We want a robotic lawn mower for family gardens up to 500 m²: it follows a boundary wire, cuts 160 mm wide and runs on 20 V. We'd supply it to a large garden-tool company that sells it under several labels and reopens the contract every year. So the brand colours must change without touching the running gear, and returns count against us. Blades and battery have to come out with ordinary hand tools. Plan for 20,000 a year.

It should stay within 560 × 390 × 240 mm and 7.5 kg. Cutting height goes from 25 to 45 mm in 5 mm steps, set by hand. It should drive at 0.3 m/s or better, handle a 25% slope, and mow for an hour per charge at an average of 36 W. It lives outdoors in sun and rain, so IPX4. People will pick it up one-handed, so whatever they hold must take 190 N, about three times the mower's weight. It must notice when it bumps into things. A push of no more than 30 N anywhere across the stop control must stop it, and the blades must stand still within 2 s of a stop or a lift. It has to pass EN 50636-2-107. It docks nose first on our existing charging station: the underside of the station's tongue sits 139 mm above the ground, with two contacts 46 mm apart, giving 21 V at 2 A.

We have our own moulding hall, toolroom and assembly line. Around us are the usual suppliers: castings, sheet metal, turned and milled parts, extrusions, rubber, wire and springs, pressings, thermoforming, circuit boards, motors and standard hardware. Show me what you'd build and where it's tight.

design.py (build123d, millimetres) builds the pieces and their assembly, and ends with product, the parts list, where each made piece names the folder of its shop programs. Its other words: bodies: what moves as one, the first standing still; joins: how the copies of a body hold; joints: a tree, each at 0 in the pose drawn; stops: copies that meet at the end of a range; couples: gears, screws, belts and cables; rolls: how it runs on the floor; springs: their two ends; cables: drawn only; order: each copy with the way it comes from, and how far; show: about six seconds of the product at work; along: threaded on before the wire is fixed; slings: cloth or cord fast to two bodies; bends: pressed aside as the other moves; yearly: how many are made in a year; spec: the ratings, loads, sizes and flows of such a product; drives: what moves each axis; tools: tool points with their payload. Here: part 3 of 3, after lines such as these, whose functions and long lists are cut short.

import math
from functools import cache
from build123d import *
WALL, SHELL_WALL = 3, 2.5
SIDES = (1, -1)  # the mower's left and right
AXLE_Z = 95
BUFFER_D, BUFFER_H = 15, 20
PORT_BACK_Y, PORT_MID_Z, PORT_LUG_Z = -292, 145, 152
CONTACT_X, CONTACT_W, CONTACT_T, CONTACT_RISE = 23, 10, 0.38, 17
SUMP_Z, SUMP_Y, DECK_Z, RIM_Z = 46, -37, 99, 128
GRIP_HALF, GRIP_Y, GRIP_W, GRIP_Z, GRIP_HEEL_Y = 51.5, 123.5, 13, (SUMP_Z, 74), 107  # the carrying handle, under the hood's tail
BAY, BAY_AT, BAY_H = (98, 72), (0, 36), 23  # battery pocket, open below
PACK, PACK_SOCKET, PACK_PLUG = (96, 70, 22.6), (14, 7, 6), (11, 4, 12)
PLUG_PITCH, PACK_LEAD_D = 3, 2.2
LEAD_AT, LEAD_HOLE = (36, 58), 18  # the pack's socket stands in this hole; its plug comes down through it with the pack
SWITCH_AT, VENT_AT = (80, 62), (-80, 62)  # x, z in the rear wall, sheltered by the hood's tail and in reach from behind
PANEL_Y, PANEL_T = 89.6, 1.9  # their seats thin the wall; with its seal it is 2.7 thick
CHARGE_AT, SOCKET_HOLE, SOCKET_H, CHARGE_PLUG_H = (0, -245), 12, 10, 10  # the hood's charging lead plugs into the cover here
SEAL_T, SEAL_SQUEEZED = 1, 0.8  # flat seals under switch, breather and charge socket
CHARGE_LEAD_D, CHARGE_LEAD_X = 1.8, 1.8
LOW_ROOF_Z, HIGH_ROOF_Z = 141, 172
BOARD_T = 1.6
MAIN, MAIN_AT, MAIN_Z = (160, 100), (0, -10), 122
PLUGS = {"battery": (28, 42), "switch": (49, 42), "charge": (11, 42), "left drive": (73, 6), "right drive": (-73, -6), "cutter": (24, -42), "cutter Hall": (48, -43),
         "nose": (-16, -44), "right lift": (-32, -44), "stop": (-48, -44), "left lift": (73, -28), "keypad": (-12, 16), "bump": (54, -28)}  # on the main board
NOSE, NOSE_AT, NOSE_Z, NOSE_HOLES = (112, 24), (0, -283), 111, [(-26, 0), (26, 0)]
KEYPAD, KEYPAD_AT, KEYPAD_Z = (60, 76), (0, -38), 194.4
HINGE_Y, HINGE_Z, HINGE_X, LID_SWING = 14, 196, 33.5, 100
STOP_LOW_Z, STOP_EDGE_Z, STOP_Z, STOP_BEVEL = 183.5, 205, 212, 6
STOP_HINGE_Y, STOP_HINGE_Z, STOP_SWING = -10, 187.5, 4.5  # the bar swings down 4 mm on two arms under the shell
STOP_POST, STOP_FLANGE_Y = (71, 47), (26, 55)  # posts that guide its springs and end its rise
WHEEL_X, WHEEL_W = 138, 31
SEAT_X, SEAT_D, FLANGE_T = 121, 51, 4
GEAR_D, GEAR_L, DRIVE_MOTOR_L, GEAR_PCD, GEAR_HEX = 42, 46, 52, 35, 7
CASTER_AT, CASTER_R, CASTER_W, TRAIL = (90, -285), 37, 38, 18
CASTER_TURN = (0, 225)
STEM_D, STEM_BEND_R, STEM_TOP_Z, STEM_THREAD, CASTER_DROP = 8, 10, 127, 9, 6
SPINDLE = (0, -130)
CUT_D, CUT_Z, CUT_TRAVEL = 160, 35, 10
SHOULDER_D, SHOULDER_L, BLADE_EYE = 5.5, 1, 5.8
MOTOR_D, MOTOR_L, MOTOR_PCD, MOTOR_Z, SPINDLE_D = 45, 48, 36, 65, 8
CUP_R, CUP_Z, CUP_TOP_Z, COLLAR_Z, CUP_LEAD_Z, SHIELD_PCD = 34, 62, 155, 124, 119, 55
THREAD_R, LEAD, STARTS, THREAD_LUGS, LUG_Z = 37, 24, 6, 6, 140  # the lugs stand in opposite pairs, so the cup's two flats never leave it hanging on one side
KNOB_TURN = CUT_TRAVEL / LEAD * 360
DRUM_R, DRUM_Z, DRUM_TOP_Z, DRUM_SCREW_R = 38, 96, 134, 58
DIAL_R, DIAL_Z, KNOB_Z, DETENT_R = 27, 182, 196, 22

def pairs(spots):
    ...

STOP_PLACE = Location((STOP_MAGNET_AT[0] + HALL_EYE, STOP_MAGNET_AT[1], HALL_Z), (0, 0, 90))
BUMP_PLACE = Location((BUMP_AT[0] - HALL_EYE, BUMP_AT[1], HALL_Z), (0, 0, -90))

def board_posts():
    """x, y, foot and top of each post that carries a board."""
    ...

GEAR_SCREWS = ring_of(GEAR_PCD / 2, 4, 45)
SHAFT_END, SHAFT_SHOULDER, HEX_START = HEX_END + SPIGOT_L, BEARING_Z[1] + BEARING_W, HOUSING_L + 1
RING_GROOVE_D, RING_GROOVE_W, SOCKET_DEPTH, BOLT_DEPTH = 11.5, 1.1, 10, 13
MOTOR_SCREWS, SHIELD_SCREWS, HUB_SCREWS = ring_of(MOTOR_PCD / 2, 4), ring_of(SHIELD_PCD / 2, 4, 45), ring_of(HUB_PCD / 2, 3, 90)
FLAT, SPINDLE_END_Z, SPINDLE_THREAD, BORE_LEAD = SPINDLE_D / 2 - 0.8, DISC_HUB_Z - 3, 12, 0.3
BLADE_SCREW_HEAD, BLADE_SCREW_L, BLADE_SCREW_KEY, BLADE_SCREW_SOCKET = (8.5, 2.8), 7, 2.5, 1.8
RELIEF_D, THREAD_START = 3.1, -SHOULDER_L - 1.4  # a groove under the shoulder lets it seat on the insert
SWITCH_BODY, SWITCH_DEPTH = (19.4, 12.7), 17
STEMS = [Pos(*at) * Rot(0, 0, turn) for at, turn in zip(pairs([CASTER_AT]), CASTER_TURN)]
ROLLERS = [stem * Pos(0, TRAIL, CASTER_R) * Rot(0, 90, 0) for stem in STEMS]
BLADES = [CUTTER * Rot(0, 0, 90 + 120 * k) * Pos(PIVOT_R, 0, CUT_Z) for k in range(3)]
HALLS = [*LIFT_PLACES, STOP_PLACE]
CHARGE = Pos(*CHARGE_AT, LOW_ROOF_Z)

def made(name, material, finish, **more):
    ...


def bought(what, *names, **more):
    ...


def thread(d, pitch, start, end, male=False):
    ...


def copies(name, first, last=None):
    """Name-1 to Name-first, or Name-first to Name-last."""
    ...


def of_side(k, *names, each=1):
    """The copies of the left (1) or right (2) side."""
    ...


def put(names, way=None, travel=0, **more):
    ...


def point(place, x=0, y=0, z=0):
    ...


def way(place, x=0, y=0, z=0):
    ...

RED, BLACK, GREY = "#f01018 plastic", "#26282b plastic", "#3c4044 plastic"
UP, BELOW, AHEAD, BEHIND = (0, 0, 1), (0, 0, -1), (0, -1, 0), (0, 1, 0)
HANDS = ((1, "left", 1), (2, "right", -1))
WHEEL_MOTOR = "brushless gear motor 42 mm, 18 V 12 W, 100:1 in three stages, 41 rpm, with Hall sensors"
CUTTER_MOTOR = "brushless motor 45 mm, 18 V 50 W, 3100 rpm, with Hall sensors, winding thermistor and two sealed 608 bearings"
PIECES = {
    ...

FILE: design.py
    **made("Tub", "ABS", BLACK), **made("Gasket", "silicone", "white rubber"), **made("Cover", "ASA", GREY), **made("Lid", "PC", GREY),
    **made("Keypad film", "PET", "#565b60 plastic", flexible=True), **made("Stop bar", "ASA", RED), **made("Stop spring", "stainless steel 304", "stainless steel"),
    **made("Hatch", "ABS", BLACK), **made("Hatch pad", "foam", "black foam"),
    **made("Bearing housing", "PBT-GF30", BLACK), **made("Wheel shaft", "stainless steel 303", "stainless steel", threads=[thread(6, 1, (0, 0, SHAFT_END), (0, 0, SHAFT_END - BOLT_DEPTH))]),
    **made("Wheel", "PP", BLACK), **made("Tyre", "TPE", "black rubber"), **made("Wheel cover", "ASA", RED),
    **made("Caster stem", "stainless steel 304", "stainless steel", threads=[thread(4, 0.7, (0, 0, STEM_TOP_Z), (0, 0, STEM_TOP_Z - STEM_THREAD))]), **made("Caster half", "PP", GREY), **made("Caster bush", "acetal (POM)", "white plastic"),
    **made("Motor cup", "PA6-GF30", BLACK), **made("Guide drum", "PA6-GF30", BLACK), **made("Height sleeve", "acetal (POM)", "white plastic"), **made("Height knob", "ASA", RED),
    **made("Detent leaf", "stainless spring steel 301", "stainless steel", flexible=True), **made("Bellows", "rubber EPDM", "black rubber"), **made("Blade shield", "PP", BLACK),
    **made("Cutter hub", "aluminium 6061-T6", "aluminium"), **made("Cutter disc", "PA6-GF30", BLACK), **made("Hub plate", "stainless steel 304", "stainless steel"),
    **made("Blade", "stainless steel 420", "stainless steel"),
    **made("Blade screw", "stainless steel 304", "stainless steel", threads=[thread(4, 0.7, (0, 0, THREAD_START), (0, 0, -SHOULDER_L - BLADE_SCREW_L), True)]),
    **made("Main board", "FR4", "green"), **made("Nose board", "FR4", "green"), **made("Hall board", "FR4", "green"), **made("Bump board", "FR4", "green"), **made("Keypad board", "FR4", "green"),
    **bought(WHEEL_MOTOR, "Gearmotor", finish="steel", material="steel", grams=590, threads=[thread(3, 0.5, (*at, 0), (*at, -7)) for at in GEAR_SCREWS]),
    **bought(WHEEL_MOTOR, "Gearmotor output", finish="steel", material="steel", grams=7),
    **bought(CUTTER_MOTOR, "Cutter motor", finish="aluminium", material="steel", grams=330, threads=[thread(4, 0.7, (*at, 0), (*at, 7)) for at in MOTOR_SCREWS]),
    **bought(CUTTER_MOTOR, "Cutter rotor", finish="steel", material="steel", grams=25, threads=[thread(4, 0.7, (0, 0, SPINDLE_END_Z - MOTOR_Z), (0, 0, SPINDLE_END_Z - MOTOR_Z + SPINDLE_THREAD))]),
    **bought("lithium-ion battery pack 20 V (18 V nominal) 3 Ah, five 18650 cells, with protection board and thermistor", "Battery", finish="#3f62c9 plastic", material="ABS", grams=385),
    **bought("keyed three-pole plug 15 A", "Battery plug", finish="yellow plastic", material="PA6", grams=2),
    **bought("grooved pin ISO 8745 3 x 26", "Hinge pin", finish="stainless steel", material="stainless steel 303", grams=1.5),
    **bought("grooved pin ISO 8745 3 x 12", "Stop pin", finish="stainless steel", material="stainless steel 303", grams=0.7),
    **bought("wave spring washer 20.5 x 27 x 0.25, 2.2 high when free", "Wave washer", finish="stainless steel", material="stainless spring steel 301", grams=0.5, flexible=True),
    **bought("washer ISO 7093 M4", "Stop washer", finish="stainless steel", material="stainless steel 304", grams=0.8),
    **bought("sealed ball bearing 6901-2RS C3, 12 x 24 x 6", "Bearing outer ring", "Bearing inner ring", finish="steel", material="bearing steel 100Cr6"),
    **bought("shaft seal 15 x 24 x 5", "Wheel shaft seal", finish="black rubber", material="rubber NBR", grams=3),
    **bought("shaft seal 8 x 16 x 4", "Spindle seal", finish="black rubber", material="rubber NBR", grams=1),
    **bought("retaining ring DIN 471 12 x 1", "Retaining ring", finish="blackened steel", material="spring steel", grams=0.5, flexible=True),
    **bought("push-on washer for 8 mm shafts", "Push-on washer", finish="stainless steel", material="stainless spring steel 301", grams=0.5, flexible=True),
    **bought("shaft collar DIN 705 A8", "Stem collar", finish="stainless steel", material="stainless steel 303", grams=9, threads=[thread(4, 0.7, (0, -8, 4), (0, -4, 4))]),
    **bought("washer ISO 7093 M6", "Wheel washer", finish="stainless steel", material="stainless steel 304", grams=3),
    **bought("ring magnet N35 12 x 4.2 x 3", "Lift magnet", finish="nickel", material="steel", grams=2.2),  # NdFeB, listed as steel
    **bought("rubber buffer 15 x 20, M5 stud and M5 hole", "Hood buffer", finish="black rubber", material="rubber NR", grams=9,
             threads=[thread(5, 0.8, (0, 0, 0), (0, 0, 7)), thread(5, 0.8, (0, 0, BUFFER_H), (0, 0, BUFFER_H + 8), True)]),
    **bought("sealed snap-in two-pole socket 5 A, IP67, for a 12 mm hole", "Charge socket", finish=BLACK, material="PA6", grams=3),
    **bought("sealed keyed two-pole plug 5 A, IP67", "Charge plug", finish=BLACK, material="PA6", grams=2),
    **bought("sealed rocker switch 19 x 13 with silicone boot, IP65, 24 V 16 A DC", "Main switch", finish=BLACK, material="PA6", grams=7),
    **bought("snap-in breather vent 12 mm with ePTFE membrane", "Breather", finish=BLACK, material="PA6", grams=1),
    **bought("panel seal for a 19 x 13 rocker switch", "Switch seal", finish="black rubber", material="rubber EPDM"), **bought("sealing washer 12 x 16.5 x 1", "Breather seal", "Socket seal", finish="black rubber", material="rubber EPDM"),
    **bought("MAGNET 6x3", "Magnet"), **bought("ORING 3.5x1", "Gearmotor O-ring"), **bought("ORING 4.5x1", "Motor O-ring"),
    **bought("ORING 45x2", "Housing O-ring"), **bought("ORING 20x2", "Sleeve O-ring"), **bought("INSERT M5x9.5", "Hood insert"), **bought("INSERT M4x6", "Blade insert"),
    **bought("TAPPING 3.5x13", "Cover screw", "Skirt screw", "Port screw", "Stop screw", "Drum screw", "Knob screw", "Shield screw", "Hatch screw", "Bush screw", finish="stainless steel"),
    **bought("TAPPING 2.9x9.5", "Contact screw", "Board screw", "Keypad screw", "Sensor screw", finish="stainless steel"),
    **bought("TAPPING 2.9x6.5", "Detent screw", finish="stainless steel"), **bought("TAPPING 4.2x13", "Housing screw", finish="stainless steel"),
    # The metric screws, the buffers' studs and the blade screws have a polyamide locking patch to DIN 267-28, which their names leave out
    **bought("ISO7045 M3x10", "Gearmotor screw", finish="stainless steel"), **bought("ISO7045 M4x8", "Motor screw", "Magnet screw", finish="stainless steel"),
    **bought("ISO7045 M5x8", "Buffer screw", finish="stainless steel"), **bought("ISO4762 M4x12", "Disc screw", "Spindle screw", finish="stainless steel"),
    **bought("ISO4026 M4x6", "Collar screw", finish="stainless steel"), **bought("ISO4017 M6x12", "Wheel bolt", finish="stainless steel"),
}

BODIES = {
    "chassis": ["Tub-1"],
    "lid": ["Lid-1", "Magnet-4"],
    "stop bar": ["Stop bar-1", "Magnet-2"],
    "knob": ["Height sleeve-1", "Height knob-1", "Knob screw-1"],
    "carrier": ["Motor cup-1", "Cutter motor-1", "Spindle seal-1", "Blade shield-1", *copies("Motor screw", 4), *copies("Motor O-ring", 4), *copies("Shield screw", 4)],
    "disc": ["Cutter rotor-1", "Cutter hub-1", "Spindle screw-1", "Cutter disc-1", "Hub plate-1", *copies("Disc screw", 3), *copies("Blade insert", 3), *copies("Blade screw", 3)],
    **{f"blade {k}": [f"Blade-{k}"] for k in (1, 2, 3)},
}
JOINTS = [
    {"name": "lid", "type": "hinge", "on": "chassis", "moves": "lid", "at": [0, HINGE_Y, HINGE_Z], "axis": [-1, 0, 0], "range": [0, LID_SWING], "holds_by": "hand"},
    {"name": "stop", "type": "hinge", "on": "chassis", "moves": "stop bar", "at": [0, STOP_HINGE_Y, STOP_HINGE_Z], "axis": [-1, 0, 0], "range": [0, STOP_SWING]},
    {"name": "knob", "type": "hinge", "on": "chassis", "moves": "knob", "at": [*SPINDLE, DIAL_Z], "axis": list(BELOW), "range": [-KNOB_TURN, KNOB_TURN], "after": {"lid": LID_SWING}, "holds_by": ["Detent leaf-1", "Height knob-1"]},
    {"name": "height", "type": "slide", "on": "chassis", "moves": "carrier", "at": [*SPINDLE, DRUM_Z], "axis": list(UP), "range": [-CUT_TRAVEL, CUT_TRAVEL]},
    {"name": "spindle", "type": "hinge", "on": "carrier", "moves": "disc", "at": [*SPINDLE, MOTOR_Z], "axis": list(BELOW)},  # clockwise from above, so that drag tightens the spindle screw
    *({"name": f"blade {k}", "type": "hinge", "on": "disc", "moves": f"blade {k}", "at": point(place), "axis": list(UP)} for k, place in enumerate(BLADES, 1)),
]

JOINS = [
    ["Magnet-1", "Shell-1", "glue"], ["Magnet-2", "Stop bar-1", "glue"], ["Magnet-3", "Cover-1", "glue"], ["Magnet-4", "Lid-1", "glue"],
    ["Keypad film-1", "Cover-1", "glue"], ["Hatch pad-1", "Hatch-1", "glue"], ["Spindle seal-1", "Motor cup-1", "press"],
    ["Main switch-1", "Tub-1", "snap"], ["Breather-1", "Tub-1", "snap"], ["Charge socket-1", "Cover-1", "snap"],
    *([copy, "Cover-1", "press"] for copy in copies("Hinge pin", 2) + copies("Stop pin", 2)),
    ["Battery plug-1", "Battery-1", "press"], ["Charge plug-1", "Charge socket-1", "press"],  # their sprung contacts hold them, and they pull out by hand
    # The knurled inserts are melted in
    *([copy, "Shell-1", "press"] for copy in copies("Hood insert", 4)), *([copy, "Cutter disc-1", "press"] for copy in copies("Blade insert", 3)),
]
ORDER = [put("Tub-1"), put(["Switch seal-1", "Breather seal-1"], BEHIND, 10), put(["Main switch-1", "Breather-1"], BEHIND, 30)]

for (k, hand, side), stem_place, roller in zip(HANDS, STEMS, ROLLERS):
    out, back, axle = (side, 0, 0), (-side, 0, 0), way(roller, z=-1)
    outer, inner = of_side(k, "Bearing outer ring", each=2), of_side(k, "Bearing inner ring", each=2)
    halves, washers = of_side(k, "Caster half", each=2), of_side(k, "Push-on washer", each=2)
    BODIES[f"{hand} wheel"] = of_side(k, "Wheel", "Tyre", "Wheel cover", "Wheel washer", "Wheel bolt", "Wheel shaft", "Retaining ring", "Gearmotor output") + inner
    BODIES[f"{hand} caster"] = of_side(k, "Caster stem", "Stem collar", "Collar screw", "Lift magnet", "Magnet screw") + washers
    BODIES[f"{hand} roller"] = halves
    JOINTS += [
        {"name": f"{hand} wheel", "type": "hinge", "on": "chassis", "moves": f"{hand} wheel", "at": [side * WHEEL_X, 0, AXLE_Z], "axis": [1, 0, 0]},
        # The caster swivels without end; its range lists one turn
        {"name": f"{hand} caster", "type": "turn-slide", "on": "chassis", "moves": f"{hand} caster", "at": point(stem_place, z=DECK_Z), "axis": list(BELOW), "range": {"slide": [0, CASTER_DROP], "turn": [-180, 180]}, "lifted": True, "holds_by": "load"},
        {"name": f"{hand} roller", "type": "hinge", "on": f"{hand} caster", "moves": f"{hand} roller", "at": point(roller), "axis": axle},
    ]
    JOINS += [[f"Tyre-{k}", f"Wheel-{k}", "overmould"], [f"Wheel cover-{k}", f"Wheel-{k}", "snap"], [f"Retaining ring-{k}", f"Wheel shaft-{k}", "snap"], [*halves, "weld"],
              *([copy, f"Bearing housing-{k}", "press"] for copy in [*outer, f"Wheel shaft seal-{k}"]), *([copy, f"Wheel shaft-{k}", "press"] for copy in inner),
              *([copy, f"Caster stem-{k}", "press"] for copy in washers)]
    ORDER += [
        {"group": f"{hand} drive", "steps": [
            # No press force passes the balls: a sleeve from the motor's side bears the outer bearing's inner ring while the shaft goes in,
            # and a flat die then presses both rings of the inner bearing home together
            put(f"Bearing housing-{k}"), put([outer[1], inner[1]], out, 20), put(f"Wheel shaft seal-{k}", out, 15), put(f"Wheel shaft-{k}", out, 35), put([outer[0], inner[0]], back, 20),
            put(f"Retaining ring-{k}", back, 10), put(of_side(k, "Gearmotor O-ring", each=4), back, 10), put(of_side(k, "Gearmotor", "Gearmotor output"), back, 20),
            put(of_side(k, "Gearmotor screw", each=4), out, 45), put(f"Housing O-ring-{k}", back, 110)]},
        put(f"@{hand} drive", out, 110), put(of_side(k, "Housing screw", each=4), out, 20),
        {"group": f"{hand} roller", "steps": [put(halves[0]), put(halves[1], axle, 15)]},
        {"group": f"{hand} caster", "steps": [
            put(f"Caster stem-{k}"), put(washers[0], axle, 40), put(f"@{hand} roller", axle, 45), put(washers[1], axle, 12), put(f"Stem collar-{k}", UP, 45), put(f"Collar screw-{k}", way(stem_place, y=-1), 10),
            put(f"Caster bush-{k}", UP, 40), put(f"Lift magnet-{k}", UP, 15), put(f"Magnet screw-{k}", UP, 15)]},
        put(f"@{hand} caster", BELOW, 50), put(f"Bush screw-{k}", BELOW, 20),
    ]

ORDER += [
    put("Bellows-1", UP, 75), put("Guide drum-1", UP, 40), put(copies("Drum screw", 4), UP, 40),
    {"group": "cutter", "steps": [put("Motor cup-1"), put("Spindle seal-1", BELOW, 10), put(copies("Motor O-ring", 4), UP, 100), put(["Cutter motor-1", "Cutter rotor-1"], UP, 120), put(copies("Motor screw", 4), BELOW, 15)]},
    put("@cutter", UP, 100), put("Height sleeve-1", UP, 24, lead=LEAD, at=[*SPINDLE, LUG_Z]), put("Wave washer-1", UP, 25),
    put(["Main board-1", "Nose board-1", *copies("Hall board", 2)], UP, 30), put(copies("Board screw", len(board_posts())), UP, 30), put("Gasket-1", UP, 70),
    {"group": "cover", "steps": [
        put("Cover-1"), put(["Keypad board-1", "Hall board-3", "Bump board-1"], BELOW, 75), put(copies("Keypad screw", 4) + copies("Sensor screw", 4), BELOW, 80),
        put(["Keypad film-1", "Socket seal-1", "Magnet-3"], UP, 30), put("Charge socket-1", UP, 20)]},
    put("@cover", UP, 70), put(copies("Cover screw", 12), UP, 20),  # its four leads are plugged in first, on their loops
    put(["Sleeve O-ring-1", "Detent leaf-1"], UP, 25), put("Detent screw-1", UP, 20), put("Height knob-1", UP, 20), put("Knob screw-1", UP, 20),
    {"group": "stop bar", "steps": [put("Stop bar-1"), put("Magnet-2", UP, 10)]},
    put(copies("Stop spring", 2), UP, 20), put("@stop bar", UP, 25), put("Stop pin-1", (1, 0, 0), 20), put("Stop pin-2", (-1, 0, 0), 20),
    put(copies("Stop washer", 2), UP, 30), put(copies("Stop screw", 2), UP, 30),
    {"group": "lid", "steps": [put("Lid-1"), put("Magnet-4", BELOW, 10)]},
    put("@lid", UP, 30), put("Hinge pin-1", (1, 0, 0), 30), put("Hinge pin-2", (-1, 0, 0), 30),
    {"group": "port", "steps": [put("Port frame-1"), put(copies("Charging contact", 2), (0, -1, 0.02), 75), put(copies("Contact screw", 2), AHEAD, 75)]},
    {"group": "hood", "steps": [
        put("Shell-1"), put([*copies("Hood insert", 4), "Magnet-1"], BELOW, 120), put(copies("Hood buffer", 4), BELOW, 100), put("@port", AHEAD, 90), put(copies("Port screw", 2), BELOW, 80),
        put("Skirt-1", BELOW, 100), put(copies("Skirt screw", 6), BELOW, 140)]},
    put("Charge plug-1", UP, 15),  # under the raised hood, on the loop of its lead
    put("@hood", UP, 200), put(copies("Buffer screw", 4), BELOW, 110),
]
for k, hand, side in HANDS:
    out = (side, 0, 0)
    ORDER += [{"group": f"{hand} wheel", "steps": [put(f"Wheel-{k}"), put(f"Tyre-{k}", out, 40)]},
              put(f"@{hand} wheel", out, 45), put(f"Wheel washer-{k}", out, 15), put(f"Wheel bolt-{k}", out, 25), put(f"Wheel cover-{k}", out, 30)]
ORDER += [
    put("Blade shield-1", BELOW, 45), put(copies("Shield screw", 4), BELOW, 45),
    {"group": "disc", "steps": [put("Cutter disc-1"), put(copies("Blade insert", 3), BELOW, 10), put(copies("Blade", 3), BELOW, 10), put(copies("Blade screw", 3), BELOW, 15),
                                put("Cutter hub-1", UP, 15), put("Hub plate-1", BELOW, 25), put(copies("Disc screw", 3), BELOW, 35)]},
    put("@disc", BELOW, 35), put("Spindle screw-1", BELOW, 35),
    {"group": "hatch", "steps": [put("Hatch-1"), put("Hatch pad-1", UP, 10)]},
    {"group": "battery", "steps": [put("Battery-1"), put("Battery plug-1", UP, 10)]},  # plugged in under the mower, on the lead's slack
    put("@battery", BELOW, 50), put("@hatch", BELOW, 30), put(copies("Hatch screw", 6), BELOW, 30),
]


def cable(d, colour, *spots, first=UP, last=BELOW):
    """A cable through points of the chassis; a point that begins with a name lies on that body."""
    spots = [spot if isinstance(spot[0], str) else ("chassis", *spot) for spot in spots]
    at = [Vector(spot[1:]) for spot in spots]
    ways = [first, *(((b - a).normalized() + (c - b).normalized()).normalized() for a, b, c in zip(at, at[1:], at[2:])), last]
    return {"d": d, "finish": f"{colour} plastic", "through": [[spot[0], list(p), [round(v, 3) for v in heading]] for spot, p, heading in zip(spots, at, ways)]}


def to_plug(name, dx=0.0, dy=0.0):
    """The last two points of a cable that comes down into a socket of the main board."""
    x, y = MAIN_AT[0] + PLUGS[name][0] + dx, MAIN_AT[1] + PLUGS[name][1] + dy
    return [(x, y, MAIN_Z + 14), (x, y, MAIN_Z + BOARD_T)]


def flat_cable(*spots, plug, first, across=(-1, 0, 0), lands=(1, 0), loop=()):
    """Four cores side by side, from a sensor board's socket to one on the main board, pin to like pin, with red on pin 1.
    across and lands point from pin 1 to pin 4 of the two sockets. In a service loop or a half twist the cores stand on edge."""
    return [cable(0.9, colour, *(tuple(Vector(spot) + Vector(across) * k) for spot in spots), *((x, y, z + k) for x, y, z in loop), *to_plug(plug, 2 * k * lands[0], 2 * k * lands[1]), first=first)
            for k, colour in zip((-1.5, -0.5, 0.5, 1.5), ("red", "white", "white", "black"))]


def from_socket(place):
    return point(place, 0, -6, BOARD_T), point(place, 0, -15, BOARD_T + 2)


PAIR, ASTERN = ((1, "red"), (-1, "black")), (0, 1, 0.4)
# Rails: VBAT, 15 to 21 V from the pack through a 10 A fuse, a shunt and the main switch, 4.5 A rated and 9 A peak; 3.3 V, 0.6 A, from it by a step-down converter;
#   VMOT, from VBAT through Q1, for the wheels; VCUT, from VMOT through Q2, for the cutter.
#   CHG, 21 V 2 A from the station through the contacts, the charge plug, J13, a fuse, a diode and Q3, to the pack's side of the main switch.
#   The controller opens Q3 when the current has tapered, and outside 0 to 45 C; with the main switch off it is open, and all rails are dead.
# Cutter motor: driver U5, limited to 5.5 A (0.3 N m), phases on J5, Hall sensors and thermistor on J6, by two leads through the cup's window and the drum's slot.
#   It mows at some 20 W and loses 4 W to the tub's air; in thick grass the controller slows the wheels at 80 C in the winding, and rests the cutter at 95.
# Wheel gearmotors: drivers U3 and U4, limited to 1.5 A (3.3 N m), phases (blue lead, pins 1 to 3) and Hall sensors (grey lead, pins 4 to 8) on J3 and J4. The Hall pulses are the odometer.
#   Each driver switches synchronously, so that it also holds its motor back, and has its own brake and fault line.
# Stop bar: Hall board 3 on J11. Either channel, a broken lead or 0.1 s without the controller's heartbeat drops a latch, which opens Q1 and Q2,
#   shorts the wheel motors and brakes the cutter on a resistor (3 A, at rest in 1.5 s). It stays so until the start key is pressed.
# Lift: Hall boards 1 and 2 on J8 and J9. When both casters hang, either channel drops a second latch, which opens Q2 and brakes the cutter, and leaves the wheels free to back off.
#   One caster alone hangs over every hollow; the controller brakes the cutter if that lasts 0.3 s, and at once if the mower also tilts or its hood is raised.
# All Hall switches are set alike, before their boards are fitted: on over 10 mT, off under 8. On means all is well, so a lost magnet stops the mower too.
#   Stop: 17 mT at rest, 8 at half of the stroke, 4 pressed, its magnet's south pole down. Lift: 16 mT on the ground, 3 dropped, south pole up.
# Bump: bump board on J12, a three-axis sensor that is zeroed at each start; 1 mT across its 8 mT tells 1 mm of shift, whichever way, and a weaker field a lifted hood.
# Wire coils: nose board on J7. Keys and lamps: keypad board on J10. Tilt sensor, buzzer and radio are on the main board. Pack and thermistor: J1. Main switch: J2.
# The leads from the cover and the hood have service loops, on which each lifts 200 mm.
# Each lead ends in its socket's keyed plug, or in a ring lug under a contact screw; those on the boards and the lugs are not drawn
CABLES = [
    *(cable(PACK_LEAD_D, colour, *((LEAD_AT[0] - PLUG_PITCH * k, LEAD_AT[1], SUMP_Z + BAY_H + up) for up in (0, PACK_PLUG[2], PACK_PLUG[2] + 4)),
            *((x - PLUG_PITCH * k, y, z) for x, y, z in ((36, 64, 96), (34, 78, 108), (32, 74, 126), (31, 60, 138), (30, 45, 151))), *to_plug("battery", -4 * k)) for k, colour in (*PAIR, (0, "yellow"))),
    *(cable(2.2, "red", *((SWITCH_AT[0] + 3.5 * k, y, z) for y, z in ((PANEL_Y + SEAL_SQUEEZED - SWITCH_DEPTH, SWITCH_AT[1]), (60, 67), (53, 82), (53, 105))), (73 + 2 * k, 54, 134), (60 + 2 * k, 43 - k, 152),
            *to_plug("switch", 2 * k), first=AHEAD) for k in SIDES),
    *(cable(d, colour, (side * (SEAT_X - GEAR_L - DRIVE_MOTOR_L), 0, AXLE_Z + 4 * k), (side * 9, -14, AXLE_Z + 5 + 3 * k), (side * 26, -28, 106 + 2 * k), (side * 74, -28, 108 + 2 * k), (side * (81 + 2 * k), -11, 118 + k),
            *((side * (x + 2 * k), y, z) for x, y, z in ((85, 9, 123), (75, 28, 143), (73, 10, 155))), *to_plug(f"{hand} drive", 0, -5 * side * k), first=(-side, 0, 0))
      for _, hand, side in HANDS for k, d, colour in ((1, 3, "blue"), (-1, 2.4, "grey"))),
    *(cable(d, colour, ("carrier", 1.7 * k, SPINDLE[1] - 14, MOTOR_Z + MOTOR_L), ("carrier", 1.7 * k, SPINDLE[1] - 1, CUP_LEAD_Z + 8), ("carrier", 1.7 * k, SPINDLE[1] + CUP_R - 10, CUP_LEAD_Z),
            ("carrier", 1.7 * k, SPINDLE[1] + DRUM_R + 6, CUP_LEAD_Z), (-14 + 2 * k, -71 - k, 128), (-12 + 2 * k, -68, 152 - 2 * k), (14 + 8 * (k > 0), -58, 157 - 2 * k), *to_plug(plug))
      for k, d, colour, plug in ((-1, 3.2, "black", "cutter"), (1, 2.4, "grey", "cutter Hall"))),
    *flat_cable((0, NOSE_AT[1] + 8, NOSE_Z + BOARD_T), (0, -264, 116), plug="nose", first=ASTERN,
                loop=[(-30, -225, 114), (-68, -170, 114), (-70, -100, 116), (-36, -72, 134), (-20, -61, 146)]),
    *flat_cable(*from_socket(HALLS[0]), (88, -215, 115), (86, -100, 116), (82, -64, 130), (76, -48, 146), plug="left lift", first=ASTERN, lands=(0, 1)),
    *flat_cable(*from_socket(HALLS[1]), (-88, -215, 115), plug="right lift", first=ASTERN, loop=[(-86, -100, 116), (-54, -72, 130), (-37, -61, 146)]),
    *flat_cable((0, KEYPAD_AT[1] + 32, KEYPAD_Z + BOARD_T), (0, 5, KEYPAD_Z + 2), (0, 6, KEYPAD_Z - 8), (0, 8, 168), plug="keypad", first=ASTERN,
                loop=[(0, 24, 158), (-2, 58, 157), (-14, 70, 157), (-27, 58, 157), (-28, -24, 157), (-20, -36, 157), (-12, -24, 156), (-12, -2, 149)]),
    *flat_cable(*from_socket(STOP_PLACE), plug="stop", first=(1, 0, 0.2), across=(0, 1, 0),
                loop=[(-40, -82, 159), (-36, -55, 157), (-36, 44, 157), (-50, 60, 157), (-64, 44, 157), (-64, -24, 156), (-53, -47, 149)]),
    *flat_cable(*from_socket(BUMP_PLACE), plug="bump", first=(-1, 0, 0.2), across=(0, -1, 0),
                loop=[(40, -32, 160), (38, -5, 158), (38, 54, 158), (52, 68, 158), (66, 54, 158), (66, -8, 157), (58, -31, 149)]),
    *(cable(CHARGE_LEAD_D, colour, (k * CONTACT_X, PORT_BACK_Y - CONTACT_T, PORT_MID_Z - 1), (k * 12, PORT_BACK_Y - 9, PORT_MID_Z), (k * 1.2, PORT_BACK_Y - 2, PORT_MID_Z), (k * 1.2, PORT_BACK_Y + 8, PORT_MID_Z),
            *((x, y, z + k) for x, y, z in ((6, -270, 146), (22, -262, 146), (50, -258, 146), (66, -234, 146), (48, -206, 146), (-40, -204, 146), (-60, -224, 148), (-42, -243, 158), (-14, -245, 173))),
            *(point(CHARGE, k * CHARGE_LEAD_X, 0, z) for z in (SOCKET_H + CHARGE_PLUG_H + 3, SOCKET_H + CHARGE_PLUG_H, SOCKET_H)), first=AHEAD) for k, colour in PAIR),
    *(cable(CHARGE_LEAD_D, colour, *(point(CHARGE, k * CHARGE_LEAD_X, 0, z) for z in (0, -WALL - 3, -WALL - 6)), (-14, -232 + k, 122), (-76 + k, -180, 123), (-78 + k, -100, 124), (-70 + k, -68, 140),
            (-50 + k, -28, 145), (-22 + k, 16, 146), (3 + k, 29, 148), *to_plug("charge", -1.25 * k), first=BELOW) for k, colour in PAIR),
]

product = {
    "name": "Robotic lawn mower, 160 mm cut, 20 V",
    "yearly": 20000,
    "pieces": PIECES,
    "bodies": BODIES,
    "joins": JOINS,
    "joints": JOINTS,
    "stops": [
        {"joint": "lid", "at": 0, "between": ["Lid-1", "Cover-1"]}, {"joint": "lid", "at": LID_SWING, "between": ["Lid-1", "Cover-1"]},
        {"joint": "stop", "at": 0, "between": ["Stop bar-1", "Stop washer-1"]}, {"joint": "stop", "at": STOP_SWING, "between": ["Stop bar-1", "Cover-1"]},
        {"joint": "height", "at": -CUT_TRAVEL, "between": ["Motor cup-1", "Guide drum-1"]}, {"joint": "height", "at": CUT_TRAVEL, "between": ["Motor cup-1", "Height sleeve-1"]},
    ],
    "couples": [{"follows": "height", "drive": "knob", "ratio": LEAD / 360, "between": ["Motor cup-1", "Height sleeve-1"], "starts": STARTS}],
    "springs": [{"copy": f"Stop spring-{k}", "from": ["chassis", [*at, HIGH_ROOF_Z]], "to": ["stop bar", [*at, STOP_LOW_Z]]} for k, at in enumerate(pairs([STOP_POST]), 1)],
    "bends": [["Detent leaf-1", "Height knob-1"]],
    "slings": [["Bellows-1", "chassis", "carrier"]],
    "drives": [
        *({"joint": f"{hand} wheel", "by": of_side(k, "Gearmotor", "Gearmotor output"), "rated": 1.67, "peak": 3.3, "speed": 246} for k, hand, _ in HANDS),
        {"joint": "spindle", "by": ["Cutter motor-1", "Cutter rotor-1"], "rated": 0.15, "peak": 0.3, "speed": 3100 * 6},
    ],
    "tools": [{"on": "Cutter disc-1", "at": [*SPINDLE, CUT_Z], "payload_kg": 0}],
    "rolls": {"along": list(AHEAD), "wheels": [["left wheel", "Tyre-1"], ["right wheel", "Tyre-2"], ["left roller", "Caster half-1"]]},
    "cables": CABLES,
    "order": ORDER,
    "show": [
        {"move": {"lid": LID_SWING}, "seconds": 0.7}, {"move": {"knob": -KNOB_TURN}, "seconds": 1}, {"move": {"lid": 0}, "seconds": 0.6},
        {"move": {"right caster.turn": CASTER_TURN[1] - 360, "spindle": 720}, "seconds": 0.8},
        {"move": {"roll": 600, "right roller": -round(math.degrees(600 / CASTER_R)), "spindle": 5400}, "seconds": 2.6, "steady": True}, {"move": {"stop": STOP_SWING}, "seconds": 0.3}, {"move": {"stop": 0}, "seconds": 0.3},
    ],
    "spec": {"grams": 6500, "volts": 20, "watts": 36, "ip": 4, "run_hours": 1, "work": [{"drive": "knob", "by": "hand", "out": "height", "travel": 2 * CUT_TRAVEL, "newtons": 8}],
             "loads": [{"on": "Tub-1", "newtons": 190, "way": list(BEHIND), "at": [0, GRIP_Y - GRIP_W / 2, GRIP_Z[0] + 12]}]},  # three times its weight, on the handle
}
